Packing halls sort small wrapped goods from a moving belt into trays. The work is fast, dull and hard on wrists, so the operator wants a four-axis delta picking robot that hangs over the belt and sets each item down turned the right way. The operator runs its own lines and pays for its own repairs. Its fitters must be able to change worn or damaged moving parts at the line with hand tools. A knock against a tray should cost minutes, not spare parts. A robot that has been taken down must go back without the cell being taught again.

Robots hang side by side from a steel frame under a low ceiling. The frame is drilled to suit the robot. The control cabinet stands apart and is supplied separately.

This is a middle-priced machine. The maker is a machine shop with a small assembly hall. It can pay for a few simple moulds, has no foundry, and assembles with hand tools and a small press.

| Need | Target or limit |
|---|---|
| Working circle | 1100 mm across |
| Working height | at least 200 mm at the edge, 400 mm in the middle |
| Payload | 3 kg |
| Pace with 3 kg | 60 picks a minute, 300 mm across with a 25 mm lift, and back |
| Tool rotation | at least 180° each way, 12 N m |
| Repeatability | 0.1 mm, 0.3° |
| Tool face | ISO 9409-1-31.5-4-M5 |
| Fixed body | inside a 950 mm circle, at most 200 mm above the frame's mounting face |
| Mass | at most 70 kg |
| Surroundings | IP54, 0 to 45 °C |
| Supply | three-phase 380 V, 3.4 kW |
| Volume | 300 a year |

---

**What the pace asks**

1. **Load case.** Sixty picks a minute leave about 0.4 s for each way and 0.1 s to grip or release. Covering 350 mm in 0.4 s takes 4 × 0.35 / 0.4² = 8.8 m/s². About 4.6 kg moves with the tool: 3 kg of goods, and an estimated 1.6 kg of platform, rods and shaft. That is 40 N sideways and 45 N of weight. Every gram on the platform costs torque at the arms, so the motors stay on the base.

**Reaching a 1100 mm circle**

2. **Arms of 345 mm, rods of 800 mm.** The shoulders lie on a 175 mm radius and the middles of the platform's ball pairs on 52 mm. At the edge a rod leans sideways by asin(550/800) = 43°, inside the 45° that the ball joints allow. Rods of 700 mm would lean 52°. The arms swing from 45° above level to 95° below.

3. **Height.** At the edge the platform works from 560 to 820 mm below the shoulders. The central shaft's lean sets the upper end and the arm opposite sets the lower.

**Turning the tool without a motor on the platform**

4. **A telescopic shaft from a fixed drive.** A motor and reducer on the platform would weigh 2.5 kg and put a cable on a moving link. A central shaft with two universal joints avoids both. Its two inner forks lie in one plane, so the speed ripple of one joint cancels that of the other.

5. **Shaft stroke.** A size 15 ball spline slides in a sleeve bonded to a 25 mm carbon tube. The joints' centres can stand 578 to 1020 mm apart, a stroke of 442 mm. Polyurethane buffers catch an overrun at both ends.

6. **Shaft strength.** At 45° the shaft can see 12 / cos 45° = 17 N m; the spline carries 30 N m dynamic and 74 N m static. A 400 W servo gives 1.27 N m × 10, about 12 N m after losses. Its 36 N m peak lies within the reducer's 40 N m, and at 45° puts 51 N m in the shaft, which the spline may carry only briefly.

**Three shoulders in a narrow circle**

7. **Drives in line with the shoulder axes.** Each motor, reducer and arm sits on one axis, and the three units follow each other round the plate like a pinwheel. Upright motors on right-angle reducers would take less width, but a bevel stage adds play at the joint that sets the position. The in-line units fit a circle of about 830 mm.

8. **Torque.** In mid-room a rod stands 33° off plumb and works on a 340 mm lever. The arm in line with the move carries 40 / (1.5 × 0.55) + 45 / (3 × 0.84) = 66 N, or 22 N m. Its own inertia and the rotor's add about 4 N m. At the low edge of the room I estimate 40 N m. A 1 kW servo of 3.18 N m on a 31:1 reducer gives 94 N m after losses. Direct drive would need a motor thirty times stronger.

9. **Arm support.** The arm hangs on the reducer's output flange, so it needs no bearing of its own. It is milled from 7075, with pockets between zigzag ribs.

10. **Base plate in S355, 16.1 mm thick.** Aluminium of equal stiffness would be 23 mm thick and half the weight. The plate does not move and the mass limit has room, so cheaper steel wins. Two M12 bolts and an 8 mm dowel on each ear bring the robot back to its place.

**Joints that let go in a crash**

11. **Balls held by springs.** Captive rod ends would pass a crash on to the rods. Here each socket wraps half a 14 mm ball, and two springs at each end of a rod pair pull the sockets on. Each spring has 30 coils of 1.4 mm wire and is stretched from 64 to 90.4 mm, which gives 46 N.

12. **When they let go.** The liner's lip flares by 4°, so in mid-room a socket should jump off at 2 × 46 / tan 4° ≈ 1300 N along its rod. That leaves out friction: acetal on steel has 0.1 or more, against tan 4° = 0.07, so a socket at rest may jam instead. The drives, capped at 140 N m, put 140 / 0.34 / 2 = 206 N in a rod there. At 1300 N the stud's 7.5 mm neck sees 1300 × 9 / 41 = 285 MPa, and its steel yields at 600 MPa. The reducer fares worse: two rods at 1300 N put 2 × 1300 × 0.34 = 884 N m on its 140 N m. Before the robot is released, the liner's lip must flare wider, by an angle still to be worked out with friction and tried, so that sockets let go below the reducer's emergency-stop torque, to be had from its maker, yet hold in every pick, even at the edge with 12 N m on the tool.

13. **Carbon rods, 14 × 11 mm.** The tube weighs 67 g; aluminium of the same section would weigh 115 g.

**Making it at 300 a year**

- Base plate, gland plates, bearing cap and stop ring: laser-cut. The base plate is then faced and milled, which gives flat pads without a casting.
- Brackets and arms: milled from solid; platform, yokes and mounts: turned and milled. No pattern or die is needed.
- Covers: moulded ABS. The three drive covers are alike, so two moulds make all four covers. The walls taper to leave the mould.
- Spools: moulded acetal, 7200 a year.
- Gaskets, seals and stop pads: cut on steel-rule dies, so they stay flat.
- Bought: servos, reducers, spline, bearings, carbon tubes, connectors and glands.

**Leads and sealing**

- No cable runs on a moving link. One connector carries power and one carries signals. Pins and sockets are reversed between them, so the hoods cannot be swapped.
- Each harness goes in finished and tested. Its plugs pass through the openings, then slit seals and split glands close round the leads.
- Each cover screw clamps a steel bush, which spares the plastic and keeps the squeezed gasket 1.2 mm thick.

**Assembly**

1. Bond the rods and the central tube in jigs that set length and alignment.
2. Pin and screw the brackets to the plate, then fit reducers and arms.
3. Fit the fourth drive, clamp the upper universal joint on its keyed stub, then clamp the bench-built telescope into that joint.
4. Fit gland plates, arm motors and harnesses, then close the covers.
5. Clamp the platform to the shaft, set the rods on their balls and hook on the springs.
6. Zero each arm while it is pressed down on its 6 mm gauge pin, and the tool on a 3 mm pin.

**Service**

- A rod comes off when its springs are unhooked. A worn liner is pried out of its socket, and a new one is pressed in.
- One M5 clamp screw frees each of the shaft's three keyed hubs, without a press.
- The encoders keep their zero when the robot is unplugged.

**Check against the brief**

- Working circle 1100 mm: met.
- Working height: met, 260 mm at the edge and 442 mm in the middle.
- 3 kg at 60 picks a minute: torque met, about 40 N m at the worst place against 94 N m. Heat to be tested.
- Tool rotation: met, 360° each way, and 12 N m in bursts. Steady 12 N m is not shown: 12.7 N m before losses is too close until the reducer's maker gives its efficiency.
- Repeatability: not shown. One arc minute of reducer play is 0.1 mm at the elbow, and two-stage reducers commonly have several. The play allowed must be worked out and specified, for the 0.3° too, then tested.
- Tool face: holes and recess met, outside missed: 48 mm against the standard's 40 mm. The flange must be turned down and its 3 mm gauge hole moved inward, where it may go only 2 mm deep into the platform, or it breaks into the bearing's seat.
- Fixed body: met, 830 mm across and 178 mm above the mounting face.
- Mass: met, 60 kg.
- IP54 and 0 to 45 °C: to be tested.
- Supply: met at the asked pace, about (40 + 45) N × 1.75 m/s = 150 W for the load and at most 400 W for 12 N m on the tool. The motors' ratings add up to 3.4 kW before losses, so the drives must be set to limit the total.
- Return without teaching and repair at the line: provided for, to be tested; still open after a motor change.
- Harmless crashes: not met until the sockets let go sooner.
- Volume of 300 a year: the processes suit it, but machine and assembly hours are still to be worked out. Price: not costed.

**Weak spots**

- The covers have no vents, so heat leaves through the reducers and plate. Picking asks about 20 N m rms. The rated torque cannot be held for good, and a thermistor stops the drive.
- The reducers are rated at 140 N m and the servos can push 280 N m, so the drives cap torque at 140 N m everywhere, still 3.5 times what picking asks. Near the edge the full peak could also throw a socket off with 3 kg on the tool, so the cap must be lower wherever a socket would let go sooner. How much lower has to be worked out with the lip's new angle. No robot may ship until its drives are set so. A crash can still break a reducer, which would let its arm fall, as the brake sits on the motor. That hazard remains until the new lip is shown to spare the reducer.
- The telescope is too short for all three arms to stand at one end of their swing together. The controller keeps the platform inside its stroke.
- At 45° the shaft's forks clear each other by less than a millimetre, by estimate. The first joint built must prove it.
- Play of 0.02 mm at a gauge pin, 60 mm from the shoulder, becomes 0.12 mm at the elbow. Points may need a touch-up after a motor change, which the brief does not allow, so the pin must fit closer or sit farther out. Zeroing therefore always presses the arm down on its pin, so that the play falls on the same side.

The model does not have the wider lip yet: its liners still flare by 4°.

design.py (build123d, millimetres) builds the pieces and their assembly, and ends with product, the parts list, where each made piece names the folder of its shop programs. Its other words: bodies: what moves as one, the first standing still; joins: how the copies of a body hold; joints: a tree, each at 0 in the pose drawn; after: joints that move first; stops: copies that meet at the end of a range; loops: pins that close a linkage; couples: gears, screws, belts and cables; springs: their two ends; cables: drawn only; order: each copy with the way it comes from, and how far; show: about six seconds of the product at work; stands: false if it is held, hung or bolted down; mounted: what a wall, door or bench holds; yearly: how many are made in a year; spec: the ratings, loads, sizes and flows of such a product; turn: leaves its place by turning; drives: what moves each axis; tools: tool points with their payload; unit: two parts of one bought reducer or screw. Part 1 of 3:

FILE: design.py
"""Four-axis delta picking robot: 1100 mm working diameter, 3 kg payload."""
import math

from build123d import *


# ---- Axes. A limb's frame: x outward, y along its shoulder toward the motor, z up from the shoulders.
SHOULDER_R, ARM_L, ROD_L, PLATFORM_R, BALL_SPAN = 175, 345, 800, 52, 82
ARM_RAISED, ARM_UP, ARM_DOWN = 5, 45, 95  # degrees from level: as drawn, and the two limits
LIMBS = (0, 120, 240)
ELBOW_R = SHOULDER_R + ARM_L * math.cos(math.radians(ARM_RAISED))
ELBOW_Z = ARM_L * math.sin(math.radians(ARM_RAISED))
PLATFORM_Z = ELBOW_Z - math.sqrt(ROD_L**2 - (ELBOW_R - PLATFORM_R) ** 2)

# ---- Threads and holes
PITCH = {3: 0.5, 4: 0.7, 5: 0.8, 6: 1, 8: 1.25, 10: 1.5}
TAP_DRILL = {3: 2.5, 4: 3.3, 5: 4.2, 6: 5, 8: 6.8, 10: 8.5}
CLEAR = {3: 3.4, 4: 4.5, 5: 5.5, 6: 6.6, 8: 9}
DRILL_POINT = 140
LEAD_IN = 0.5
DOWEL_D, DOWEL_L, DOWEL_DEPTH = 6, 16, 9

# ---- Base plate
PLATE_T, PAD_Z, PAD_H, SEAT_Z = 19.05, 90, 2.5, 72
PAD_SKIM = 0.45  # the three pads are milled level
PLATE_UNDER, PLATE_TOP = PAD_Z + PAD_SKIM - PLATE_T, PAD_Z - PAD_H
PLATE_CORNERS = [(188, 31), (299, 31), (307, 39), (290, 113), (280, 121)]  # one limb: the inside corner, then the ear
PLATE_INSIDE_R, PLATE_CORNER_R = 8, 4
EAR_ANGLE, PAD_FROM = 14, 266
EAR_HOLE_D, EAR_HOLE_R, EAR_HOLE_PITCH = 13.5, 286, 44  # two M12 bolts to the cell's frame on each ear
EAR_DOWEL = (8, 12)  # H7, between each ear's bolts: dowels in the frame bring the robot back to its place
EYE_AT = (193, 45)
SEAT_X, SEAT_Y, SEAT_CORNER_R = (92, 258), (14, 102), 10
BRACKET_SCREWS = [(x, y) for x in (-58, 58) for y in (46, 83)]  # from the shoulder
BRACKET_DOWELS = [(x, 64) for x in (-40, 40)]  # a round dowel, then a diamond pin
DIAMOND, DIAMOND_PLAY = (4.8, 8.4), 0.02  # the rhombus leaves two lands 1.5 wide, which take up 0.04 each way in the holes' distance
BRACKET_SCREW_BORE = (14, 8.5)
PLUG_ANGLES, PLUG_R = (120, 300), 87  # power, signals
PLUG_CUTOUT, PLUG_CUTOUT_R, PLUG_SCREWS = (35, 48), 5, (32, 70)  # size 6B bulkhead housing
SEAL_T, SEAL_GRIP, SEAL_HOLES, CABLE_D, EARTH_D = 8, 0.8, (16, 24), 7, 4  # pressed into its cut-out, the seal closes on the cables
SEAL_SLIT = 0.5  # a finished lead is pushed into its hole from the side
EARTH_AT, EARTH_SPOT_D, LUG_T, LOCK_WASHER_T = (5, 105), 16, 0.8, 0.6  # the spot face is masked and stays bare

# ---- Shoulder drive. Pieces on the shoulder axis have x outward, y up and z toward the arm.
BRACKET_Y, BRACKET_T = 33, 63
BRACKET_TOP_W, BRACKET_FOOT_W, BRACKET_FOOT, BRACKET_CROWN, BRACKET_CORNER_R = 154, 124, -70, -76, 5
BLOCK_H, BLOCK_TOP = 18, -15
BLOCK_FACE = ((-38, -49.5), (-34, -72.5))
UPPER_BLOCK_FACE, UPPER_BLOCK_BACK = ((1.5, SEAT_Z), (-15.5, 50)), -35
STOP_PAD = (24, 16, 8)  # polyurethane rubber, 95 Shore A; the arm meets a pad within a degree past each limit
MASTER_AT = (60, 0)  # a 6 mm gauge pin through the arm into the bracket holds the arm level while its encoder is zeroed; the arm is pressed down on it
REDUCER_Y = 20  # the output face; size 90 flange reducer
REDUCER_PILOT, REDUCER_FLANGE_D, REDUCER_FLANGE_T, REDUCER_PCD, REDUCER_NOSE, REDUCER_L = 90, 118, 7, 109, 30, 126
REDUCER_ROOM_D = 126  # its wall stands 6 clear of the reducer's threads, for the tap's holder
OUTPUT_D, OUTPUT_PCD = 63, 50  # ISO 9409-1-50-7-M6
SHOULDER_RATIO = 31
MOTOR_SQUARE, MOTOR_PILOT, MOTOR_PCD, MOTOR_SHAFT, MOTOR_FLANGE_T = 80, 70, 90, 19, 8  # 1 kW servo
MOTOR_L, BRAKE_L, ENCODER_L, ENCODER_D = 112, 40, 30, 62
MOTOR_Y = REDUCER_Y + REDUCER_L
POWER_PLUG_AT, ENCODER_PLUG_AT = 85, 166  # behind the motor's flange
MOTOR_PLUG, ENCODER_PLUG = (22, 52, 17), (15, 45, 12)  # diameter, length and socket of the M17 and the M12 plug
POWER_PLUG_X, SOCKET_END = -56, 46  # the power socket is angled toward the flange, the encoder's stands out sideways

# ---- Drive cover
GLAND_PLATE_T, GASKET_T, GASKET_SQUEEZED, GASKET_W = 3.04, 2, 1.2, 6
BUSH_D, BUSH_GRIP, BUSH_COLLAR, BUSH_ROOM = 6, 0.1, (7.6, 1), 6.6  # each cover screw clamps a steel bush, whose foot sets the gasket's squeeze
GLAND_PLATE_Y = BRACKET_Y + BRACKET_T
COVER_Y = GLAND_PLATE_Y + GLAND_PLATE_T + GASKET_SQUEEZED
GLAND_X, GLAND_THREAD = (-90, -126), 25  # power, encoder; the plugs pass through the holes, and split glands close them
GLAND_HOLE, GLAND_NUT = GLAND_THREAD + 0.2, (30, 3.5)
GLAND_PLATE_BORE, GLAND_PLATE_SCREWS = 120, [(-34, -59), (34, -59)]
COVER_L, COVER_CORNER_R, COVER_END_R = 247, 5, 4.5
COVER_WALL, TOP_WALL, COVER_FLANGE_T = 3, 2.5, 3  # all four covers have one flange thickness, and take one bush
BUSH_TOP = COVER_FLANGE_T + BUSH_COLLAR[1]
GATE_TAB = (14, 0.6, 1.6)  # width, stand-off and height: the gate is cut off on this tab under the base plate, clear of the gasket
COVER_ROOT = [(76.5, 66), (0, 70), (-76.5, 66), (-62, -70), (0, -76), (62, -70)]  # corner, crown, corner; above, then below
COVER_END = [(52, 52), (-8, 58), (-72, 43), (-59.5, -53), (-7, -63), (45, -52)]
COVER_SCREWS = [(68, 60), (-68, 60), (-54.5, -65), (54.5, -65)]
COVER_SCOOPS = [((61, 54), (52.5, 50.5)), ((-61, 54), (-58, 50.5)), ((-49, -60.5), (-46.5, -58.2)), ((49, -54), (45.5, -51))]  # corner at the root, at the end
SCOOP_R = 2.5
BULGE_ROOT, BULGE_END = (40, -144, 38, -157), (37.5, -139, 35.5, -152)  # half height at the wall, eaves x, eaves half height, ridge x
BULGE_FROM, BULGE_RISE, BULGE_R = -40, 6, 4.5
BULGE_HIP = ((-65, 0, -240), (-152, 0, -235), (-139, 36, -228))  # three points of the upper end facet

# ---- Upper arm: x from the shoulder to the elbow, ribs toward +z
HUB_R, HUB_FACE, ARM_HALF = 42, -24, 20
ARM_BACK = ((10, 35.5), (150, 46), (349, 18))
ARM_BELLY = ((10, -38.5), (162, -1.4), (345, -1))
TIP_R, TIP_CORNER_R, ARM_BLEND_R = 8, 3, 10
ARM_TAPER = ((80, -22), (320, -17))  # the smooth face
CHEEK_FACE, CHEEK_R, CHEEK_EDGE = 1 - BRACKET_Y, 47, ((80, -25), (55, 45))  # a cheek on the smooth side meets the stop pads across their whole width
HUB_POCKET_D, HUB_FLOOR, HUB_BORE = 68, -6, 25
ARM_RIM, ARM_RIB = 4, 5
RIB_NODES = [(34, -32), (76, 45), (103, -13), (141, 48), (173, -2), (220, 44), (268, 3), (311, 27)]
TIP_RIB_X = 327
POCKETS = [(36, 5), (36, 5), (36, 5), (36, 5), (33, 5), (33, 5), (22, 3.3), (8, 3.3)]  # depth and corner radius, from the hub outward

# ---- Ball joints and rods
BALL_D, STUD_NECK, STUD_FLATS, STUD_COLLAR, STUD_THREAD, STUD_THREAD_L = 14, 7.5, 12, 13.8, 8, 14
STUD_STAND = BALL_SPAN / 2 - ARM_HALF
STUD_POLE_D, STUD_BLEND_R, STUD_RELIEF, STUD_RELIEF_R = 5, 1.6, (6.4, 2.5), 1
SOCKET_HEAD, SOCKET_SHANK, SOCKET_L, SOCKET_FACE, SOCKET_RELIEF, SOCKET_RELIEF_R = 24, 18, 58, 1, 20, 7.938
LINER_D, LINER_BACK, LINER_PLAY, LINER_GRIP = 17, -5.5, 0.12, 0.08  # the grip closes the play by as much
LINER_FLARE = 4  # degrees: the springs alone keep a turning socket on its ball in work, and it jumps off before its rod buckles
SOCKET_RECESS, SOCKET_VENT = (10, -7.6), 4
ROD_D = 14
ROD_BORE, ROD_GLUED, GLUE_GAP = 11, 22, 0.1
END_GAP = 1  # the carbon tubes end short of their seats' floors, so that the bonding jigs set the lengths
ROD_FROM = SOCKET_L - ROD_GLUED + END_GAP
SPRING_AT, SPRING_PIN_D, SPRING_PIN_L = 31, 5, 44
SPOOL_D, SPOOL_L, SPOOL_FROM, SPOOL_GROOVE, SPOOL_GROOVE_AT = 12, 10, 9.2, 1.8, 6
SPOOL_BORE, SPOOL_ROOT = (5.3, 5.1), 7  # the bore is drafted
CLIP_GROOVE, CLIP_T = 4, 0.7
CLIP_AT = SPOOL_FROM + SPOOL_L + 0.1
SPRING_D, SPRING_WIRE, SPRING_HOOK = 10, 1.4, 10  # its hooks are 7.2 inside, and go round the spools' roots
SPRING_COILS, SPRING_FREE = 30, 64  # it pulls 46 N
SPRING_L = BALL_SPAN + SPOOL_ROOT + SPRING_WIRE  # like the free length, from the middle of one hook's wire to the other's

# ---- Platform: z from the level of its balls
PLATFORM_TOP, PLATFORM_FOOT, PLATFORM_HUB_R, PLATFORM_CONE_R = 7, -20, 25, 46
LOBE_END, LOBE_EDGE_R, PLATFORM_WAIST_R = PLATFORM_R + 7, 6, 22
LOBE_POCKET = (26, 44, 24, 3, 4.2)  # from, to, width, roof, corner radius
BEARING, BEARING_RINGS = (17, 35, 10), (23, 23.1)  # two 7003, back to back; the lock nut closes their ground-in preload
BEARING_Z, BEARING_LIP_D = (-17.5, -7.5), 30
CAP_D, CAP_T, CAP_PCD, CAP_SEAT_D = 48.6, 3.04, 41, 49
BEARING_TOP = BEARING_Z[1] + BEARING[2]
CAP_Z = BEARING_TOP - 0.6  # the cap's seat lies lower than the outer rings of the narrowest matched pair, so that the cap clamps them
FLANGE_D, FLANGE_T, FLANGE_Z = 48, 7, -29
TOOL_PCD, TOOL_RECESS, TOOL_PIN = 31.5, (20, 3), 5  # the holes of ISO 9409-1-31.5-4-M5
TOOL_MASTER = (3, 21, 225, 6)  # diameter, radius, angle and depth: a gauge pin through the flange into the platform zeroes the fourth axis
SPINDLE_SHOULDER_D, SPINDLE_NECK_Z = 21, 8
LOCK_NUT = (28, 5)  # KM3
SHOULDER_Z = -PLATFORM_Z - FLANGE_Z  # the robot hangs; the tool flange is at z = 0

# ---- Central shaft
YOKE_L, YOKE_FLOOR, YOKE_HUB_D, YOKE_D, YOKE_GAP, YOKE_W, YOKE_CONE, YOKE_ROOT_R = 33, 20, 32, 38, 20, 16, -12, 2.3
STUB_D, STUB_L, STUB_PLAY = 14, YOKE_L - YOKE_FLOOR, 0.02
HUB_KEY, HUB_KEYWAYS = (5, 10), (3, 2.3)  # DIN 6885; depths in stub and hub. The key sets the phase, the clamp carries the reversing torque
HUB_SLIT, HUB_SCREW_AT, HUB_SCREW_SEAT, HUB_SCREW_BORE = 1.5, -11, 5, 9
HUB_MIDDLE = STUB_L / 2 - YOKE_L
CUP, CUP_WALL, CUP_NEEDLES, CUP_MOUTH = (6, 10, 9), 0.5, 12, 12  # closed-end needle bearing, of the size of BK0609
CROSS_W, CROSS_T, CROSS_CORNER = YOKE_GAP - 0.1, 3 * CUP[0], 4  # a block with a pin's diameter of steel over and under its pins
THROUGH_PIN_L, TRUNNION_L = 35, 14  # the short pins stop on the long one; all are graded to preload the needles by a few microns
PIN_GRIP = 0.02  # the seats of pins, cups and spline nut are this much under them
UPPER_CROSS_Z = 31
LOWER_CROSS_Z = PLATFORM_Z + SPINDLE_NECK_Z + YOKE_L
CUFF_D, CUFF_FLOOR, CUFF_MOUTH = 28, -28, -56  # from the cross
CUFF_RECESS = (18, -22)  # room for the guide's washer and screw
TUBE_D, TUBE_BORE, TUBE_L = 25, 22, 456
TUBE_Z = LOWER_CROSS_Z - CUFF_FLOOR + END_GAP
SLEEVE_D, SLEEVE_L, NIPPLE_AT = 30, 98, 74
SLEEVE_GLUED = 47  # the tube reaches so far into the sleeve that the guide is still inside it at full stroke
SLEEVE_Z = TUBE_Z + TUBE_L + END_GAP - SLEEVE_GLUED
VENT_D, VENT_AT = 2.5, 49.5  # the tube breathes past the guide and through the sleeve
SPLINE_D, SPLINE_L, SPLINE_BALL, SPLINE_NUT = 14.5, 512, 3, (23, 40)  # ball spline size 15
NUT_KEY, NUT_KEYWAYS = (3.5, 20), (2, 1.7)  # depths in nut and sleeve
NUT_FOOT, NUT_TOP = NIPPLE_AT - SPLINE_NUT[1] / 2, NIPPLE_AT + SPLINE_NUT[1] / 2  # from the sleeve's foot
STOP_RING = (15.5, 22.8, 1.9)  # under the nut; it keeps the lower buffer off the nut's seal
SNAP_RING, SNAP_GROOVE = (20.2, 1), (23.7, 1.1)  # SB 23, over the nut; without it the spline comes out of the sleeve whole
SPLINE_Z = UPPER_CROSS_Z - YOKE_L
GUIDE_D, GUIDE_L, GUIDE_SPIGOT, GUIDE_WASHER = 21.6, 6, 10, (6.4, 17, 3)
UPPER_BUFFER, LOWER_BUFFER, BUFFER_BORE = (30, 8), (20, 10), 14.2  # they grip the spline shaft and end the telescope's stroke
GUIDE_Z = SPLINE_Z - SPLINE_L
TELESCOPE_IN = SPLINE_Z - UPPER_BUFFER[1] - SLEEVE_Z - SLEEVE_L
TELESCOPE_OUT = SLEEVE_Z + NUT_FOOT - STOP_RING[2] - (GUIDE_Z + GUIDE_L + LOWER_BUFFER[1])

# ---- Fourth drive: size 64 flange reducer and 400 W servo
MOUNT_D, MOUNT_T, MOUNT_SPIGOT, MOUNT_SPIGOT_L = 124, 8, 72, 6
MOUNT_SCREW_R, MOUNT_SCREW_BORE = 55, (10.5, 2.9)  # button heads lie under the gasket and still clamp a whole diameter of metal
MOUNT_TOP = PLATE_TOP + MOUNT_T
FOURTH_PILOT, FOURTH_FLANGE_D, FOURTH_FLANGE_T, FOURTH_PCD, FOURTH_NOSE, FOURTH_REDUCER_L = 64, 86, 4, 79, 19.5, 74
FOURTH_OUTPUT_D, FOURTH_RATIO = 40, 10
FOURTH_Z = MOUNT_TOP - FOURTH_NOSE
FOURTH_SQUARE, FOURTH_MOTOR_PILOT, FOURTH_MOTOR_PCD, FOURTH_SHAFT, FOURTH_MOTOR_L, FOURTH_ENCODER = 60, 50, 70, 14, 78, (54, 27)
FOURTH_PLUGS, FOURTH_PLUG_T, FOURTH_PLUG_AT = ((15, 30), (13, 26)), 12, (36.5, 8, 62)  # width and length of the flat plugs for power and encoder
DRIVE_FLANGE_D, DRIVE_FLANGE_T, DRIVE_BOSS_D = 42, 6, 20
RIB_ANGLE, RISER_R, RISER_SLOT, RISER_GRIP = 210, 50.5, (32, 13), 0.5  # two leads rise into the top cover's rib through a slot that lets their plugs pass

# ---- Top cover
TOP_Z = MOUNT_TOP + GASKET_SQUEEZED
TOP_H, TOP_FOOT_D, TOP_HEAD_D, TOP_EDGE_R = 171, 99, 85, 4
TOP_RIB_OUT, TOP_RIB_W, TOP_RIB_H = 4.8, (44, 37), 163
TOP_SCREW_R = 56

# ---- Connectors, size 6B with two levers
HOUSING_W, HOUSING_L, HOUSING_H, HOUSING_FLANGE = 43, 60, 30, (80, 4)
HOOD_H, HOOD_TOP, HOOD_ENTRY = 48, (36, 50), 32
LEVER_PIVOT, LEVER_CATCH, LATCH_PIN_D = (11, 21), (11, 38), 5
INSERT_L, INSERT_LEDGE, INSERT_NOSE, CONTACTS, CONTACT = 26, 6, (29, 38, 8), (7, 6, 4, 6), (2.5, 9)

# ---- Harness
CLIP_OFFSET, CLIP_ARM, CLIP_LEGS, SPACER_L = 4, 11, 2, 24
CLIP_LEVEL = PLATE_UNDER - SPACER_L - CLIP_LEGS / 2
POWER_LEVEL, SIGNAL_LEVEL, RISER_LEVEL, DROP_Y = CLIP_LEVEL + CLIP_OFFSET, CLIP_LEVEL - CLIP_OFFSET, 29, 45
POWER_JOG = (120, 160)  # between these two places along the shoulder the power lead crosses over to its plug
POWER_WAY_3, SIGNAL_WAY_1, SIGNAL_WAY_2 = [(-77, 8), (-72, -55)], [(76, -15)], [(-5, -80), (-63, -45)]

UP = (Align.CENTER, Align.CENTER, Align.MIN)
DOWN = (Align.CENTER, Align.CENTER, Align.MAX)


# ---------------------------------------------------------------- helpers
def polar(r, angle):
    return r * math.cos(math.radians(angle)), r * math.sin(math.radians(angle))


def spun(point, angle):
    """A point of the plan, turned about the robot's axis."""
    c, s = polar(1, angle)
    return point[0] * c - point[1] * s, point[0] * s + point[1] * c


def circle_of(d, count, start=0):
    return [polar(d / 2, start + 360 / count * k) for k in range(count)]


def grid_of(x, y):
    return [(i * x / 2, j * y / 2) for i in (-1, 1) for j in (-1, 1)]


def round_limbs(points):
    return [spun(p, a) for a in LIMBS for p in points]


def section_of(profile):
    """The half section of a turned piece. A point is (r, z), or (r, z, radius) if an arc leads to it; a positive radius turns anticlockwise."""
    with BuildSketch(Plane.XZ) as half:
        with BuildLine():
            for a, b in zip(profile, profile[1:] + profile[:1]):
                if len(b) == 3:
                    RadiusArc(a[:2], b[:2], -b[2])
                else:
                    Line(a[:2], b[:2])
        make_face()
    return half.sketch


def turned(profile):
    with BuildPart() as part:
        revolve(section_of(profile), axis=Axis.Z)
    return part.part


def ring(bore, outside, z0, z1):
    return turned([(bore / 2, z0), (outside / 2, z0), (outside / 2, z1), (bore / 2, z1)])


def point_of(d):
    return d / 2 / math.tan(math.radians(DRILL_POINT / 2))


def drilled(d, depth):
    """A blind hole that goes down from z = 0."""
    return turned([(0, 0), (d / 2, 0), (d / 2, -depth), (0, -depth - point_of(d))])


def tap_depths(d):
    """Depths of a blind thread and of its core hole."""
    thread = {3: 8, 4: 11, 5: 11, 6: 12, 8: 16}[d]
    return thread, thread + math.ceil(2 * PITCH[d])


def tapped(d):
    """A blind tapped hole that goes down from z = 0."""
    (thread, hole), core = tap_depths(d), TAP_DRILL[d]
    return turned([(0, 0), (d / 2, 0), (d / 2, -thread), (core / 2, -thread), (core / 2, -hole), (0, -hole - point_of(core))])


def at_height(points, z, down=True):
    """Places for holes on a level face; down is False on a face that looks down."""
    return [Location((x, y, z), (0 if down else 180, 0, 0)) for x, y in points]


def chamfered_square(size, across):
    with BuildSketch() as outline:
        Rectangle(size, size)
        Circle(across / 2, mode=Mode.INTERSECT)
    return outline.sketch


# ---------------------------------------------------------------- base
EAR_HOLES = round_limbs([spun((EAR_HOLE_R, s * EAR_HOLE_PITCH / 2), EAR_ANGLE) for s in (-1, 1)])
EAR_DOWELS = round_limbs([polar(EAR_HOLE_R, EAR_ANGLE)])
PLATE_BRACKET_SCREWS = round_limbs([(SHOULDER_R + x, y) for x, y in BRACKET_SCREWS])
PLATE_DOWELS = round_limbs([(SHOULDER_R + x, y) for x, y in BRACKET_DOWELS])
PLATE_PLUG_SCREWS = [spun((PLUG_R + x, y), a) for a in PLUG_ANGLES for x, y in grid_of(*PLUG_SCREWS)]
MOUNT_SCREWS = circle_of(2 * MOUNT_SCREW_R, 3, RIB_ANGLE + 60)
TOP_SCREWS = circle_of(2 * TOP_SCREW_R, 4, RIB_ANGLE + 45)


def clip_place(a, b, share, above):
    """A cable clip on the run from a to b: its screw is the origin, the cable runs along its y."""
    a, b = Vector(*a), Vector(*b)
    along = (b - a).normalized()
    side = along.cross(Vector(0, 0, 1 if above else -1))
    return Plane(a + (b - a) * share + side * CLIP_ARM + Vector(0, 0, CLIP_LEVEL), side, (0, 0, 1 if above else -1)).location


def seal_hole(signal, hole):
    """Where a cable leaves a connector."""
    return spun((PLUG_R + hole[0] * SEAL_HOLES[0] / 2, hole[1] * SEAL_HOLES[1] / 2), PLUG_ANGLES[signal])


def cable_drop(signal, k):
    """Where a cable turns down toward the glands of drive k."""
    return spun((SHOULDER_R + GLAND_X[signal], DROP_Y), LIMBS[k])


CLIP_PLACES = [clip_place(seal_hole(0, (1, -1)), cable_drop(0, 0), 0.45, True), clip_place(POWER_WAY_3[-1], cable_drop(0, 2), 0.4, True),
               clip_place(SIGNAL_WAY_1[-1], cable_drop(1, 0), 0.33, False), clip_place(*SIGNAL_WAY_2[::-1], 0.6, False)]
CLIP_SCREWS = [(place.position.X, place.position.Y) for place in CLIP_PLACES]


def plate_outline():
    with BuildSketch() as outline:
        Polygon(*round_limbs(PLATE_CORNERS), align=None)
        corners = outline.vertices().sort_by_distance((0, 0, 0))
        fillet(corners[:3], PLATE_INSIDE_R)
        fillet([v for v in outline.vertices() if Vector(v).length > PAD_FROM], PLATE_CORNER_R)
    return outline.sketch


def plug_cutouts():
    with BuildSketch() as cutouts:
        with PolarLocations(PLUG_R, 2, PLUG_ANGLES[0]):
            RectangleRounded(*PLUG_CUTOUT, PLUG_CUTOUT_R)
    return cutouts.sketch


def riser_slot():
    with BuildSketch() as slot:
        with PolarLocations(RISER_R, 1, RIB_ANGLE):
            SlotOverall(*RISER_SLOT, rotation=90)
    return slot.sketch


def bracket_seats():
    with BuildSketch() as seats:
        with PolarLocations(0, 3):
            with Locations((sum(SEAT_X) / 2, sum(SEAT_Y) / 2)):
                RectangleRounded(SEAT_X[1] - SEAT_X[0], SEAT_Y[1] - SEAT_Y[0], SEAT_CORNER_R)
    return seats.sketch


def make_base_plate():
    with BuildPart() as plate:
        with BuildSketch(Plane.XY.offset(PLATE_UNDER)):
            add(plate_outline())
            add(plug_cutouts(), mode=Mode.SUBTRACT)
            add(riser_slot(), mode=Mode.SUBTRACT)
            Circle(MOUNT_SPIGOT / 2, mode=Mode.SUBTRACT)
            for d, points in ((EAR_HOLE_D, EAR_HOLES), (CLEAR[8], PLATE_BRACKET_SCREWS), (10, round_limbs([EYE_AT]))):
                with Locations(*points):
                    Circle(d / 2, mode=Mode.SUBTRACT)
        extrude(amount=PAD_Z - PLATE_UNDER)
        with BuildSketch(Plane.XY.offset(PLATE_TOP)):  # the top is faced down between the three mounting pads
            RegularPolygon(PAD_FROM, 3, major_radius=False, rotation=EAR_ANGLE + 60)
        extrude(amount=PAD_H, mode=Mode.SUBTRACT)
        with BuildSketch(Plane.XY.offset(PLATE_UNDER)):
            add(bracket_seats())
            with Locations(EARTH_AT):
                Circle(EARTH_SPOT_D / 2)
        extrude(amount=SEAT_Z - PLATE_UNDER, mode=Mode.SUBTRACT)
        with Locations(*at_height(PLATE_BRACKET_SCREWS, PLATE_TOP)):
            Cylinder(BRACKET_SCREW_BORE[0] / 2, BRACKET_SCREW_BORE[1], align=DOWN, mode=Mode.SUBTRACT)
        with Locations(*at_height(PLATE_DOWELS, SEAT_Z, False)):
            add(drilled(DOWEL_D, DOWEL_DEPTH), mode=Mode.SUBTRACT)
        with Locations(*at_height(EAR_DOWELS, PAD_Z)):
            add(drilled(*EAR_DOWEL), mode=Mode.SUBTRACT)
        with Locations(*at_height(PLATE_PLUG_SCREWS, PLATE_TOP)):
            add(tapped(4), mode=Mode.SUBTRACT)
        with Locations(*at_height(MOUNT_SCREWS, PLATE_TOP), *at_height(CLIP_SCREWS, PLATE_UNDER, False), *at_height([EARTH_AT], SEAT_Z, False)):
            add(tapped(5), mode=Mode.SUBTRACT)
        with Locations((0, 0, PLATE_TOP)):
            Cone(MOUNT_SPIGOT / 2, MOUNT_SPIGOT / 2 + LEAD_IN, LEAD_IN, align=DOWN, mode=Mode.SUBTRACT)
    return plate.part


BRACKET_WALL = REDUCER_Y + REDUCER_NOSE - BRACKET_Y
REDUCER_SCREWS = circle_of(REDUCER_PCD, 8, 22.5)
EYE_RELIEF = (11, 3)


def bracket_outline():
    top, foot = BRACKET_TOP_W / 2, BRACKET_FOOT_W / 2
    with BuildSketch() as outline:
        with BuildLine():
            Polyline((foot, BRACKET_FOOT), (top, SEAT_Z), (-top, SEAT_Z), (-foot, BRACKET_FOOT))
            ThreePointArc((-foot, BRACKET_FOOT), (0, BRACKET_CROWN), (foot, BRACKET_FOOT))
        make_face()
        fillet(outline.vertices().group_by(Axis.Y)[0], BRACKET_CORNER_R)
    return outline.sketch


def stop_block():
    a, b = (Vector(*p) for p in BLOCK_FACE)
    high, low = a + (a - b) * ((BLOCK_TOP - a.Y) / (a.Y - b.Y)), b + (b - a) * 0.3
    with BuildSketch() as block:
        Polygon((high.X, high.Y), (-BRACKET_TOP_W, BLOCK_TOP), (-BRACKET_TOP_W, low.Y), (low.X, low.Y), align=None)
        add(bracket_outline(), mode=Mode.INTERSECT)
    return block.sketch


def upper_stop_block():
    with BuildSketch() as block:
        Polygon(*UPPER_BLOCK_FACE[::-1], *[(UPPER_BLOCK_BACK, y) for _, y in UPPER_BLOCK_FACE], align=None)
    return block.sketch


def on_bracket_top(points):
    """Places on the bracket's top face, from their x and y in the limb."""
    return [Location((x, SEAT_Z, BRACKET_Y - y), (-90, 0, 0)) for x, y in points]


def make_drive_bracket():
    with BuildPart() as bracket:
        extrude(bracket_outline(), amount=BRACKET_T, dir=(0, 0, -1))
        for block in (stop_block(), upper_stop_block()):
            extrude(block, amount=BLOCK_H, dir=(0, 0, 1))
        pilot, room = REDUCER_PILOT / 2, REDUCER_ROOM_D / 2
        add(turned([(0, 0), (pilot, 0), (pilot, LEAD_IN - BRACKET_WALL), (pilot + LEAD_IN, -BRACKET_WALL), (room, -BRACKET_WALL), (room, -BRACKET_T), (0, -BRACKET_T)]), mode=Mode.SUBTRACT)
        with Locations(*at_height(REDUCER_SCREWS, -BRACKET_WALL, False)):
            add(tapped(5), mode=Mode.SUBTRACT)
        with Locations(*at_height(COVER_SCREWS + GLAND_PLATE_SCREWS, -BRACKET_T, False)):
            add(tapped(4), mode=Mode.SUBTRACT)
        with Locations(*on_bracket_top(BRACKET_SCREWS)):
            add(tapped(8), mode=Mode.SUBTRACT)
        with Locations(*on_bracket_top(BRACKET_DOWELS), *at_height([MASTER_AT], 0)):
            add(drilled(DOWEL_D, DOWEL_DEPTH), mode=Mode.SUBTRACT)
        with Locations(*on_bracket_top([(EYE_AT[0] - SHOULDER_R, EYE_AT[1])])):  # room for the lifting eye's tip
            add(drilled(*EYE_RELIEF), mode=Mode.SUBTRACT)
    return bracket.part


def stop_pad_outline():
    with BuildSketch() as outline:
        RectangleRounded(*STOP_PAD[:2], 2)
    return outline.sketch


def make_stop_pad():
    with BuildPart() as pad:
        extrude(stop_pad_outline(), amount=STOP_PAD[2])
    return pad.part


def slit_holes(points):
    """The cables' holes in a seal, each slit open along x, away from the middle."""
    with BuildSketch() as holes:
        for x, y in points:
            with Locations((x, y)):
                Circle(CABLE_D / 2)
                Rectangle(PLUG_CUTOUT[0], SEAL_SLIT, align=(Align.MIN if x > 0 else Align.MAX, Align.CENTER))
    return holes.sketch


def cable_seal_outline():
    with BuildSketch() as outline:
        RectangleRounded(PLUG_CUTOUT[0] + 2 * SEAL_GRIP, PLUG_CUTOUT[1] + 2 * SEAL_GRIP, PLUG_CUTOUT_R + SEAL_GRIP)
        add(slit_holes(grid_of(*SEAL_HOLES)), mode=Mode.SUBTRACT)
        Circle(EARTH_D / 2, mode=Mode.SUBTRACT)
    return outline.sketch


def make_cable_seal():
    with BuildPart() as seal:
        extrude(cable_seal_outline(), amount=SEAL_T)
    return seal.part


def riser_seal_outline():
    with BuildSketch() as outline:
        SlotOverall(*[size + 2 * RISER_GRIP for size in RISER_SLOT])
        add(slit_holes([(s * FOURTH_PLUG_AT[1], 0) for s in (-1, 1)]), mode=Mode.SUBTRACT)
    return outline.sketch


def make_riser_seal():
    with BuildPart() as seal:
        extrude(riser_seal_outline(), amount=SEAL_T)
    return seal.part


# ---------------------------------------------------------------- drive cover
def cover_section(points, inset=0):
    """Two arched faces between two slanted ones."""
    a, top, b, c, bottom, d = [(x - math.copysign(inset, x) * (k % 3 != 1), y - math.copysign(inset, y)) for k, (x, y) in enumerate(points)]
    with BuildSketch() as outline:
        with BuildLine():
            ThreePointArc(a, top, b)
            Line(b, c)
            ThreePointArc(c, bottom, d)
            Line(d, a)
        make_face()
        fillet(outline.vertices(), COVER_CORNER_R - inset if inset < COVER_CORNER_R else 1)
    return outline.sketch


def bulge_section(sizes, inset=0):
    wall, eaves_x, eaves, ridge = sizes
    half = [(BULGE_FROM, wall - inset), (eaves_x + 0.7 * inset, eaves - inset)]
    with BuildSketch() as outline:
        with Locations((0, BULGE_RISE)):
            Polygon(*half, (ridge + 1.06 * inset, 0), *[(x, -y) for x, y in half[::-1]], align=None)
        fillet([v for v in outline.vertices() if v.X < BULGE_FROM - 1], max(BULGE_R - inset, 1))
    return outline.sketch


def scoop_section(corner, inset=0):
    """The room that a driver needs at one corner screw."""
    sx, sy, size = math.copysign(1, corner[0]), math.copysign(1, corner[1]), 44
    with BuildSketch() as outline:
        with Locations((corner[0] + sx * (size / 2 - inset), corner[1] + sy * (size / 2 - inset))):
            RectangleRounded(size, size, SCOOP_R + inset)
    return outline.sketch


def lofted(root, end, z0, z1):
    with BuildPart() as part:
        loft([Pos(0, 0, z0) * root, Pos(0, 0, z1) * end], ruled=True)
    return part.part


def cover_body(inset=0):
    """The cover's outside; with its wall as inset, the room in it."""
    with BuildPart() as bulge:
        add(lofted(bulge_section(BULGE_ROOT, inset), bulge_section(BULGE_END, inset), 0, inset + 4 - COVER_L))
        for s in (-1, 1):
            a, b, c = (Vector(x, BULGE_RISE + s * y, z + inset) for x, y, z in BULGE_HIP)
            split(bisect_by=Plane(a, z_dir=(b - a).cross(c - a) * -s), keep=Keep.TOP)
    with BuildPart() as body:
        add(lofted(cover_section(COVER_ROOT, inset), cover_section(COVER_END, inset), 0, inset - COVER_L))
        fillet(body.faces().sort_by(Axis.Z)[0].edges(), COVER_END_R - inset)
        for root, end in COVER_SCOOPS:
            add(lofted(scoop_section(root, inset), scoop_section(end, inset), 0 if inset else -COVER_FLANGE_T, -COVER_L), mode=Mode.SUBTRACT)
        add(bulge.part)
    return body.part


GATE_Y = COVER_ROOT[1][1] + GATE_TAB[1]


def gate_tab():
    with BuildPart() as tab:
        with Locations((0, GATE_Y)):
            Box(GATE_TAB[0], COVER_WALL, GATE_TAB[2], align=(Align.CENTER, Align.MAX, Align.MAX))
    return tab.part


def make_drive_cover():
    with BuildPart() as cover:
        add(cover_body())
        add(gate_tab())
        add(cover_body(COVER_WALL), mode=Mode.SUBTRACT)
        with Locations(*COVER_SCREWS):
            Cylinder(BUSH_D / 2, COVER_FLANGE_T, align=DOWN, mode=Mode.SUBTRACT)
    return cover.part


def cover_bush_profile():
    """From the foot to the collar's top, which the screw's head bears on."""
    shank, collar = (BUSH_D + BUSH_GRIP) / 2, BUSH_COLLAR[0] / 2
    return [(shank - 0.2, -GASKET_SQUEEZED), (shank, LEAD_IN - GASKET_SQUEEZED), (shank, COVER_FLANGE_T), (collar, COVER_FLANGE_T), (collar, BUSH_TOP)]


def make_cover_bush():
    """It is pressed through a cover's flange, and carries the screw's preload past the plastic; the gasket holds the flange against its collar."""
    bore = CLEAR[4] / 2
    return turned([(bore, -GASKET_SQUEEZED), *cover_bush_profile(), (bore, BUSH_TOP)])


def cover_rim(hole):
    with BuildSketch() as outline:
        add(cover_section(COVER_ROOT))
        add(bulge_section(BULGE_ROOT))
        with Locations(*COVER_SCREWS):
            Circle(hole / 2, mode=Mode.SUBTRACT)
    return outline.sketch


def gland_plate_outline():
    with BuildSketch() as outline:
        add(cover_rim(CLEAR[4]))
        Circle(GLAND_PLATE_BORE / 2, mode=Mode.SUBTRACT)
        with Locations(*[(x, 0) for x in GLAND_X]):
            Circle(GLAND_HOLE / 2, mode=Mode.SUBTRACT)
        with Locations(*GLAND_PLATE_SCREWS):
            Circle(CLEAR[4] / 2, mode=Mode.SUBTRACT)
    return outline.sketch


def make_gland_plate():
    with BuildPart() as plate:
        extrude(gland_plate_outline(), amount=GLAND_PLATE_T, dir=(0, 0, 1))
    return plate.part


def cover_gasket_outline():
    with BuildSketch() as opening:
        add(cover_section(COVER_ROOT, GASKET_W))
        for root, _ in COVER_SCOOPS:
            add(scoop_section(root, COVER_WALL + 1), mode=Mode.SUBTRACT)
        add(bulge_section(BULGE_ROOT, GASKET_W))
    with BuildSketch() as outline:
        add(cover_rim(BUSH_ROOM))
        add(opening.sketch, mode=Mode.SUBTRACT)
    return outline.sketch


def make_cover_gasket():
    with BuildPart() as gasket:
        extrude(cover_gasket_outline(), amount=GASKET_T, dir=(0, 0, 1))  # at its free thickness
    return gasket.part


# ---------------------------------------------------------------- upper arm
ARM_DOWEL_AT, *ARM_SCREWS = circle_of(OUTPUT_PCD, 8)
TAPER_ANGLE = math.degrees(math.atan2(ARM_TAPER[1][1] - ARM_TAPER[0][1], ARM_TAPER[1][0] - ARM_TAPER[0][0]))
TAPER_L = math.dist(*ARM_TAPER)


def arm_blade(inset=0):
    """The arm between its two arcs."""
    back, belly = [(x, y - inset) for x, y in ARM_BACK], [(x, y + inset) for x, y in ARM_BELLY]
    with BuildSketch() as blade:
        with BuildLine():
            ThreePointArc(*belly)
            Line(belly[-1], back[-1])
            ThreePointArc(*back[::-1])
            Line(back[0], belly[0])
        make_face()
    return blade.sketch


def arm_outline():
    corner = ARM_BACK[-1]
    reach = (corner[0] - ARM_L, corner[1])
    touch = polar(TIP_R, math.degrees(math.atan2(reach[1], reach[0]) - math.acos(TIP_R / math.hypot(*reach))))
    with BuildSketch() as outline:
        add(arm_blade())
        Circle(HUB_R)
        Polygon(ARM_BELLY[-1], (ARM_L + touch[0], touch[1]), corner, align=None)
        with Locations((ARM_L, 0)):
            Circle(TIP_R)
        near = lambda p: outline.vertices().sort_by_distance((*p, 0))[0]
        fillet([near(ARM_BACK[0]), near(ARM_BELLY[0]), near((ARM_L - TIP_R, 0))], ARM_BLEND_R)
        fillet(near(corner), TIP_CORNER_R)
    return outline.sketch


def arm_cheek():
    """It clears the reducer's nose, and the base plate when the arm is raised."""
    with BuildSketch() as cheek:
        Polygon((0, -CHEEK_R), (CHEEK_EDGE[0][0], -CHEEK_R), *CHEEK_EDGE, (0, CHEEK_R), align=None)
        add(arm_outline(), mode=Mode.INTERSECT)
        Circle(CHEEK_R, mode=Mode.SUBTRACT)
    return cheek.sketch


def arm_pockets():
    """The pockets between the zigzag ribs, from the hub outward, each with its depth."""
    with BuildSketch() as field:
        add(arm_blade(ARM_RIM))
        Circle(HUB_R, mode=Mode.SUBTRACT)
        for a, b in zip(RIB_NODES, RIB_NODES[1:]):
            with Locations(((a[0] + b[0]) / 2, (a[1] + b[1]) / 2)):
                Rectangle(math.dist(a, b) + ARM_RIB, ARM_RIB, rotation=math.degrees(math.atan2(b[1] - a[1], b[0] - a[0])), mode=Mode.SUBTRACT)
        with Locations((TIP_RIB_X, 0)):
            Rectangle(ARM_RIM, 2 * HUB_R, mode=Mode.SUBTRACT)
        with Locations((ARM_L, 0)):
            Circle(TIP_R, mode=Mode.SUBTRACT)
    faces = [f for f in field.faces().sort_by(Axis.X) if f.area > 100][1:]
    return [(Face(f.outer_wire().offset_2d(-r).offset_2d(r)), depth) for f, (depth, r) in zip(faces, POCKETS)]


def make_upper_arm():
    with BuildPart() as arm:
        with BuildSketch(Plane.XY.offset(HUB_FACE)):
            add(arm_outline())
            Circle(HUB_BORE / 2, mode=Mode.SUBTRACT)
            with Locations(*ARM_SCREWS):
                Circle(CLEAR[6] / 2, mode=Mode.SUBTRACT)
            with Locations((ARM_L, 0)):
                Circle(STUD_THREAD / 2, mode=Mode.SUBTRACT)
        extrude(amount=ARM_HALF - HUB_FACE)
        with BuildSketch(Plane.XY.offset(CHEEK_FACE)):
            add(arm_cheek())
        extrude(amount=HUB_FACE - CHEEK_FACE)
        with Locations((*MASTER_AT, CHEEK_FACE)):
            Cylinder(DOWEL_D / 2, -CHEEK_FACE, align=UP, mode=Mode.SUBTRACT)
        with Locations(Location((ARM_TAPER[0][0], 0, ARM_TAPER[0][1]), (0, -TAPER_ANGLE, 0))):  # the smooth face narrows toward the elbow
            Box(TAPER_L, 3 * HUB_R, ARM_HALF, align=(Align.MIN, Align.CENTER, Align.MAX), mode=Mode.SUBTRACT)
        with Locations((ARM_TAPER[1][0] - ARM_RIM, 0, -ARM_HALF)):
            Box(HUB_R, 3 * HUB_R, ARM_HALF, align=(Align.MIN, Align.CENTER, Align.MAX), mode=Mode.SUBTRACT)
        pilot = OUTPUT_D / 2
        add(turned([(0, HUB_FACE), (pilot + LEAD_IN, HUB_FACE), (pilot, HUB_FACE + LEAD_IN), (pilot, -REDUCER_Y), (0, -REDUCER_Y)]), mode=Mode.SUBTRACT)
        with Locations(*at_height([ARM_DOWEL_AT], -REDUCER_Y, False)):
            add(drilled(DOWEL_D, DOWEL_DEPTH), mode=Mode.SUBTRACT)
        with Locations((0, 0, HUB_FLOOR)):
            Cylinder(HUB_POCKET_D / 2, ARM_HALF - HUB_FLOOR, align=UP, mode=Mode.SUBTRACT)
        for pocket, depth in arm_pockets():
            extrude(Pos(0, 0, ARM_HALF) * pocket, amount=depth, dir=(0, 0, -1), mode=Mode.SUBTRACT)
    return arm.part


# ---------------------------------------------------------------- ball joints and rods
STUD_RUNOUT = -STUD_STAND - STUD_RELIEF[1]


def stud_profile():
    """From the ball's pole to the thread's tip; the thread's relief is a groove in it."""
    ball, neck, collar, thread = BALL_D / 2, STUD_NECK / 2, STUD_COLLAR / 2, STUD_THREAD / 2
    pole, tip = STUD_POLE_D / 2, -STUD_STAND - STUD_THREAD_L
    blend, share = -math.sqrt((ball + STUD_BLEND_R) ** 2 - (neck + STUD_BLEND_R) ** 2), ball / (ball + STUD_BLEND_R)
    return [(pole, math.sqrt(ball**2 - pole**2)), (ball, 0, -ball), ((neck + STUD_BLEND_R) * share, blend * share, -ball), (neck, blend, STUD_BLEND_R), (neck, -9), (collar - 2, 6 - STUD_STAND),
            (collar, 4 - STUD_STAND), (collar, -STUD_STAND), (thread, -STUD_STAND), (thread, tip + 1), (thread - 1, tip)]


def stud_hexagon():
    with BuildSketch() as outline:
        RegularPolygon(STUD_FLATS / 2, 6, major_radius=False)
    return outline.sketch


def make_ball_stud():
    """A spanner draws it up to 12 kN, so that its collar never lifts."""
    profile = stud_profile()
    with BuildPart() as stud:
        add(turned([(0, profile[0][1]), *profile, (0, profile[-1][1])]))
        with BuildSketch(Plane.XY.offset(-STUD_STAND)):
            Circle(BALL_D)
            add(stud_hexagon(), mode=Mode.SUBTRACT)
        extrude(amount=STUD_STAND / 2, mode=Mode.SUBTRACT)
        with BuildSketch(Plane.XZ) as relief:
            with Locations((STUD_RELIEF[0] / 2, STUD_RUNOUT)):
                RectangleRounded(BALL_D, STUD_RELIEF[1], STUD_RELIEF_R, align=(Align.MIN, Align.MIN))
        revolve(relief.sketch, axis=Axis.Z, mode=Mode.SUBTRACT)
    return stud.part


def socket_profile():
    """From the head's crown to the shank's end."""
    head, shank = SOCKET_HEAD / 2, SOCKET_SHANK / 2
    return [(0, -head), (head, 0, head), (shank, math.sqrt(head**2 - shank**2), head), (shank, SOCKET_L - LEAD_IN), (shank - LEAD_IN, SOCKET_L)]


def make_socket():
    """The ball's centre is the origin, the rod leaves along z, and the seat opens toward +x."""
    bore, floor = (ROD_D + GLUE_GAP) / 2, SOCKET_L - ROD_GLUED
    with BuildPart() as socket:
        add(turned([*socket_profile(), (bore + 0.3, SOCKET_L), (bore, SOCKET_L - 0.3), (bore, floor), (0, floor)]))
        with BuildSketch(Plane.XZ):  # room for the stud when the rod swings
            with Locations((SOCKET_FACE, SOCKET_RELIEF)):
                RectangleRounded(SOCKET_HEAD, 2 * SOCKET_HEAD, SOCKET_RELIEF_R, align=(Align.MIN, Align.MAX))
        extrude(amount=SOCKET_HEAD, both=True, mode=Mode.SUBTRACT)
        seat, (recess, back), vent = LINER_D / 2, SOCKET_RECESS, SOCKET_VENT / 2
        add(turned([(0, SOCKET_FACE), (seat + 0.3, SOCKET_FACE), (seat, SOCKET_FACE - 0.3), (seat, LINER_BACK), (recess / 2, LINER_BACK), (recess / 2, back), (vent, back),
                    (vent, -SOCKET_HEAD), (0, -SOCKET_HEAD)]), rotation=(0, 90, 0), mode=Mode.SUBTRACT)
        with Locations((0, 0, SPRING_AT)):
            Cylinder(SPRING_PIN_D / 2, SOCKET_HEAD, rotation=(90, 0, 0), mode=Mode.SUBTRACT)
    return socket.part


def liner_profile():
    """The seat ends in a flared lip, which wedges the socket off its ball in a crash."""
    outer, seat, land = (LINER_D + LINER_GRIP) / 2, (BALL_D + LINER_PLAY) / 2, LINER_BACK + 0.5
    hole, lip = math.sqrt(seat**2 - land**2), polar(seat, -LINER_FLARE)
    mouth = lip[0] + (SOCKET_FACE - lip[1]) * math.tan(math.radians(LINER_FLARE))
    return [(hole, LINER_BACK), (outer - 0.4, LINER_BACK), (outer, LINER_BACK + 0.4), (outer, SOCKET_FACE), (mouth, SOCKET_FACE), lip, (hole, land, -seat)]


def make_liner():
    return turned(liner_profile())


def spring_pin_profile():
    """One half, from the end to the middle: clip groove, journal of the spool, press seat."""
    journal, seat, groove, end = SPRING_PIN_D / 2 - 0.03, SPRING_PIN_D / 2 + 0.015, CLIP_GROOVE / 2, SPRING_PIN_L / 2
    return [(journal - 0.4, end), (journal, end - 0.4), (journal, CLIP_AT + 0.8), (groove, CLIP_AT + 0.8), (groove, CLIP_AT), (journal, CLIP_AT), (journal, SOCKET_SHANK / 2), (seat, SOCKET_SHANK / 2 - 1)]


def make_spring_pin():
    half = spring_pin_profile()
    return turned([(0, half[0][1]), *half, *[(r, -z) for r, z in half[::-1]], (0, -half[0][1])])


def make_spool():
    outer, root, groove = SPOOL_D / 2, SPOOL_ROOT / 2, SPOOL_GROOVE / 2
    return turned([(SPOOL_BORE[0] / 2, 0), (outer - 1.5, 0), (outer, 1.5), (outer, SPOOL_GROOVE_AT - groove), (root + groove, SPOOL_GROOVE_AT - groove), (root, SPOOL_GROOVE_AT, -groove),
                   (root + groove, SPOOL_GROOVE_AT + groove, -groove), (outer, SPOOL_GROOVE_AT + groove), (outer, SPOOL_L - 0.8), (outer - 0.8, SPOOL_L), (SPOOL_BORE[1] / 2, SPOOL_L)])


def make_spring():
    return ring(SPRING_D - 2 * SPRING_WIRE, SPRING_D, 0, SPRING_L)


def make_rod():
    return ring(ROD_BORE, ROD_D, ROD_FROM, ROD_L - ROD_FROM)


# ---------------------------------------------------------------- platform
CAP_SCREWS = circle_of(CAP_PCD, 3)
TOOL_SCREWS = circle_of(TOOL_PCD, 4)
TOOL_PIN_AT = polar(TOOL_PCD / 2, 45)
TOOL_MASTER_AT = polar(*TOOL_MASTER[1:3])
PLATFORM_BLANK_R = 63

def platform_outline():
    with BuildSketch() as outline:
        with PolarLocations(0, 3):
            Rectangle(LOBE_END, 2 * ARM_HALF, align=(Align.MIN, Align.CENTER))
        fillet(outline.vertices().sort_by_distance((0, 0, 0))[:3], PLATFORM_WAIST_R)
    return outline.sketch


def lobe_pockets():
    start, end, width, _, radius = LOBE_POCKET
    with BuildSketch() as pockets:
        with PolarLocations((start + end) / 2, 3):
            RectangleRounded(end - start, width, radius)
    return pockets.sketch


def platform_bore():
    """From the top face down: the cap's seat, the bearing seat, the lip."""
    cap, seat, lip = CAP_SEAT_D / 2, BEARING[1] / 2, BEARING_LIP_D / 2
    return [(cap, PLATFORM_TOP), (cap, CAP_Z), (seat + 0.4, CAP_Z), (seat, CAP_Z - 0.4), (seat, BEARING_Z[0]), (lip, BEARING_Z[0]), (lip, PLATFORM_FOOT)]


def make_platform():
    with BuildPart() as platform:
        with BuildSketch(Plane.XY.offset(PLATFORM_FOOT)):
            add(platform_outline())
        extrude(amount=PLATFORM_TOP - PLATFORM_FOOT)
        add(turned([*platform_bore(), (PLATFORM_HUB_R, PLATFORM_FOOT), (PLATFORM_CONE_R, -PLATFORM_TOP), (PLATFORM_BLANK_R, -PLATFORM_TOP), (PLATFORM_BLANK_R, PLATFORM_TOP)]), mode=Mode.INTERSECT)
        fillet([e for e in platform.edges().filter_by(GeomType.LINE) if abs(math.hypot(e.center().X, e.center().Y) - LOBE_END) < 0.01], LOBE_EDGE_R)
        with BuildSketch(Plane.XY.offset(LOBE_POCKET[3])):
            add(lobe_pockets())
        extrude(amount=PLATFORM_FOOT - LOBE_POCKET[3], mode=Mode.SUBTRACT)
        with PolarLocations(PLATFORM_R, 3):
            Cylinder(STUD_THREAD / 2, 2 * ARM_HALF, rotation=(90, 0, 0), mode=Mode.SUBTRACT)
        with Locations(*at_height(CAP_SCREWS, CAP_Z)):
            add(tapped(3), mode=Mode.SUBTRACT)
        with Locations(*at_height([TOOL_MASTER_AT], PLATFORM_FOOT, False)):
            add(drilled(TOOL_MASTER[0], TOOL_MASTER[3]), mode=Mode.SUBTRACT)
    return platform.part


def bearing_cap_outline():
    with BuildSketch() as outline:
        Circle(CAP_D / 2)
        Circle(BEARING_LIP_D / 2, mode=Mode.SUBTRACT)
        with Locations(*CAP_SCREWS):
            Circle(CLEAR[3] / 2, mode=Mode.SUBTRACT)
    return outline.sketch


def make_bearing_cap():
    with BuildPart() as cap:
        extrude(bearing_cap_outline(), amount=CAP_T)
    return cap.part


def stub_profile(shoulder, way=1):
    """The spigot that a yoke is clamped on, from its tip back to the shoulder."""
    r, tip = (STUB_D - STUB_PLAY) / 2, shoulder + way * STUB_L
    return [(r - LEAD_IN, tip), (r, tip - way * LEAD_IN), (r, shoulder)]


def make_key(width, length):
    """A parallel key with round ends; it lies along z, on a floor at x = 0."""
    with BuildPart() as key:
        with BuildSketch(Plane.YZ):
            SlotOverall(length, width, rotation=90)
        extrude(amount=width)
    return key.part


KEY_FLOOR = STUB_D / 2 - HUB_KEYWAYS[0]


def stub_keyway(z, angle=90):
    return Rot(0, 0, angle) * Pos(KEY_FLOOR, 0, z) * make_key(*HUB_KEY)


SPINDLE_RELIEF = (15.4, BEARING_TOP - 2, BEARING_TOP)  # behind the M17 x 1 thread


def spindle_profile():
    """From the stub's tip to the flange's back; the thread's relief is a groove in it."""
    seat, shoulder, flange, back = BEARING[0] / 2, SPINDLE_SHOULDER_D / 2, FLANGE_D / 2, FLANGE_Z + FLANGE_T
    return [*stub_profile(SPINDLE_NECK_Z), (seat - 0.6, SPINDLE_NECK_Z), (seat, SPINDLE_NECK_Z - 0.6), (seat, BEARING_Z[0]), (shoulder, BEARING_Z[0]), (shoulder, back), (flange - LEAD_IN, back), (flange, back - LEAD_IN)]


def make_spindle():
    profile, flange, (recess, depth) = spindle_profile(), FLANGE_D / 2, TOOL_RECESS
    with BuildPart() as spindle:
        add(turned([(0, profile[0][1]), *profile, (flange, FLANGE_Z + LEAD_IN), (flange - LEAD_IN, FLANGE_Z), (recess / 2 + 0.3, FLANGE_Z), (recess / 2, FLANGE_Z + 0.3), (recess / 2, FLANGE_Z + depth), (0, FLANGE_Z + depth)]))
        add(ring(SPINDLE_RELIEF[0], SPINDLE_SHOULDER_D, *SPINDLE_RELIEF[1:]), mode=Mode.SUBTRACT)
        with Locations(*at_height([*TOOL_SCREWS, TOOL_PIN_AT], FLANGE_Z)):
            Cylinder(TOOL_PIN / 2, FLANGE_T, align=UP, mode=Mode.SUBTRACT)
        with Locations((*TOOL_MASTER_AT, FLANGE_Z)):
            Cylinder(TOOL_MASTER[0] / 2, FLANGE_T, align=UP, mode=Mode.SUBTRACT)
        add(stub_keyway(SPINDLE_NECK_Z + STUB_L / 2), mode=Mode.SUBTRACT)
    return spindle.part


# ---------------------------------------------------------------- central shaft
def pin_seat(d, length, mouth):
    """A seat along y, with a lead-in at each end."""
    half = [(mouth / 2, length / 2), ((d - PIN_GRIP) / 2, (length - mouth + d - PIN_GRIP) / 2)]
    return Rot(90, 0, 0) * turned([(0, length / 2), *half, *[(r, -z) for r, z in half[::-1]], (0, -length / 2)])


def forked(profile):
    """A turned blank, cut to a fork. The cross's centre is the origin, its pins lie along y, and the hub points down."""
    with BuildPart() as fork:
        with BuildSketch(Plane.XZ) as side:
            with Locations((0, -YOKE_FLOOR)):
                Rectangle(YOKE_W, YOKE_FLOOR, align=(Align.CENTER, Align.MIN))
                Rectangle(2 * YOKE_D, 2 * YOKE_D, align=(Align.CENTER, Align.MAX))
            Circle(YOKE_W / 2)
            fillet(side.vertices().sort_by_distance((0, -YOKE_FLOOR, 0))[:2], YOKE_ROOT_R)
        extrude(amount=YOKE_D, both=True)
        with BuildSketch(Plane.YZ):
            RectangleRounded(YOKE_GAP, 2 * YOKE_FLOOR, YOKE_ROOT_R)
        extrude(amount=YOKE_D, both=True, mode=Mode.SUBTRACT)
        add(turned(profile), mode=Mode.INTERSECT)
        add(pin_seat(CUP[1], YOKE_D, CUP_MOUTH), mode=Mode.SUBTRACT)
    return fork.part


def yoke_profile():
    """From the hub's end to beyond the fork's tip."""
    hub, fork = YOKE_HUB_D / 2, YOKE_D / 2
    return [(hub - LEAD_IN, -YOKE_L), (hub, LEAD_IN - YOKE_L), (hub, -YOKE_FLOOR), (fork, YOKE_CONE), (fork, YOKE_W / 2 + 1)]


HUB_SCREW = Location((HUB_SCREW_AT, HUB_SCREW_SEAT, HUB_MIDDLE), (-90, 0, 0))  # under its head


def make_yoke():
    bore = STUB_D / 2
    with BuildPart() as yoke:
        add(forked([(bore, YOKE_W / 2 + 1), (bore, 0.3 - YOKE_L), (bore + 0.3, -YOKE_L), *yoke_profile()]))
        with Locations((0, 0, HUB_MIDDLE)):
            Box(bore + HUB_KEYWAYS[1], HUB_KEY[0], YOKE_L, align=(Align.MIN, Align.CENTER, Align.CENTER), mode=Mode.SUBTRACT)
            Box(YOKE_D, HUB_SLIT, YOKE_L, align=(Align.MAX, Align.CENTER, Align.CENTER), mode=Mode.SUBTRACT)
        with Locations(HUB_SCREW):
            Cylinder(HUB_SCREW_BORE / 2, YOKE_D, align=UP, mode=Mode.SUBTRACT)
            Cylinder(CLEAR[5] / 2, HUB_SCREW_SEAT, align=DOWN, mode=Mode.SUBTRACT)
            Cylinder(5 / 2, YOKE_D, align=DOWN, mode=Mode.SUBTRACT)
    return yoke.part


def cross_outline():
    with BuildSketch() as outline:
        Rectangle(CROSS_W, CROSS_W)
        chamfer(outline.vertices(), CROSS_CORNER)
    return outline.sketch


CROSS_MOUTH = CUP[0] + 2 * LEAD_IN


def make_cross():
    with BuildPart() as cross:
        extrude(cross_outline(), amount=CROSS_T / 2, both=True)
        chamfer(cross.edges().filter_by(Plane.XY), LEAD_IN)
        for turn in (0, 90):
            add(pin_seat(CUP[0], CROSS_W, CROSS_MOUTH), rotation=(0, 0, turn), mode=Mode.SUBTRACT)
    return cross.part


def cuff_profile():
    """From the mouth to beyond the fork's tip."""
    return [(CUFF_D / 2, CUFF_MOUTH), (CUFF_D / 2, CUFF_FLOOR), *yoke_profile()[-2:]]


def make_cuff():
    """The tube's seat and the lower joint's upper fork, in one."""
    bore, (recess, floor) = (TUBE_D + GLUE_GAP) / 2, CUFF_RECESS
    return forked([(0, YOKE_W / 2 + 1), (0, floor), (recess / 2, floor), (recess / 2, CUFF_FLOOR), (bore, CUFF_FLOOR), (bore, CUFF_MOUTH + 0.3), (bore + 0.3, CUFF_MOUTH), *cuff_profile()])


NIPPLE_ANGLE, VENT_ANGLE = 90, 180  # from the nut's key
SLEEVE_KEYWAY = SPLINE_NUT[0] / 2 + NUT_KEYWAYS[1]


def nut_seat():
    """From the sleeve's top down to the step that the stop ring lies on."""
    seat, step = (SPLINE_NUT[0] - PIN_GRIP) / 2, NUT_FOOT - STOP_RING[2]
    return [(seat + LEAD_IN, SLEEVE_L), (seat, SLEEVE_L - LEAD_IN), (seat, step), (TUBE_BORE / 2, step)]


def make_sleeve():
    outer, bore, seat = SLEEVE_D / 2, TUBE_BORE / 2, (TUBE_D + GLUE_GAP) / 2
    with BuildPart() as sleeve:
        add(turned([(seat + 0.3, 0), (outer - LEAD_IN, 0), (outer, LEAD_IN), (outer, SLEEVE_L - LEAD_IN), (outer - LEAD_IN, SLEEVE_L), *nut_seat(),
                    (bore, SLEEVE_GLUED), (seat, SLEEVE_GLUED), (seat, 0.3)]))
        add(ring(TUBE_BORE, SNAP_GROOVE[0], NUT_TOP, NUT_TOP + SNAP_GROOVE[1]), mode=Mode.SUBTRACT)
        Box(SLEEVE_KEYWAY, NUT_KEY[0], SLEEVE_L, align=(Align.MIN, Align.CENTER, Align.MIN), mode=Mode.SUBTRACT)
        for d, z, angle in ((4, NIPPLE_AT, NIPPLE_ANGLE), (VENT_D, VENT_AT, VENT_ANGLE)):
            with Locations(Pos(0, 0, z) * Rot(0, 0, angle) * Rot(0, 90, 0)):
                Cylinder(d / 2, SLEEVE_D, align=UP, mode=Mode.SUBTRACT)
    return sleeve.part
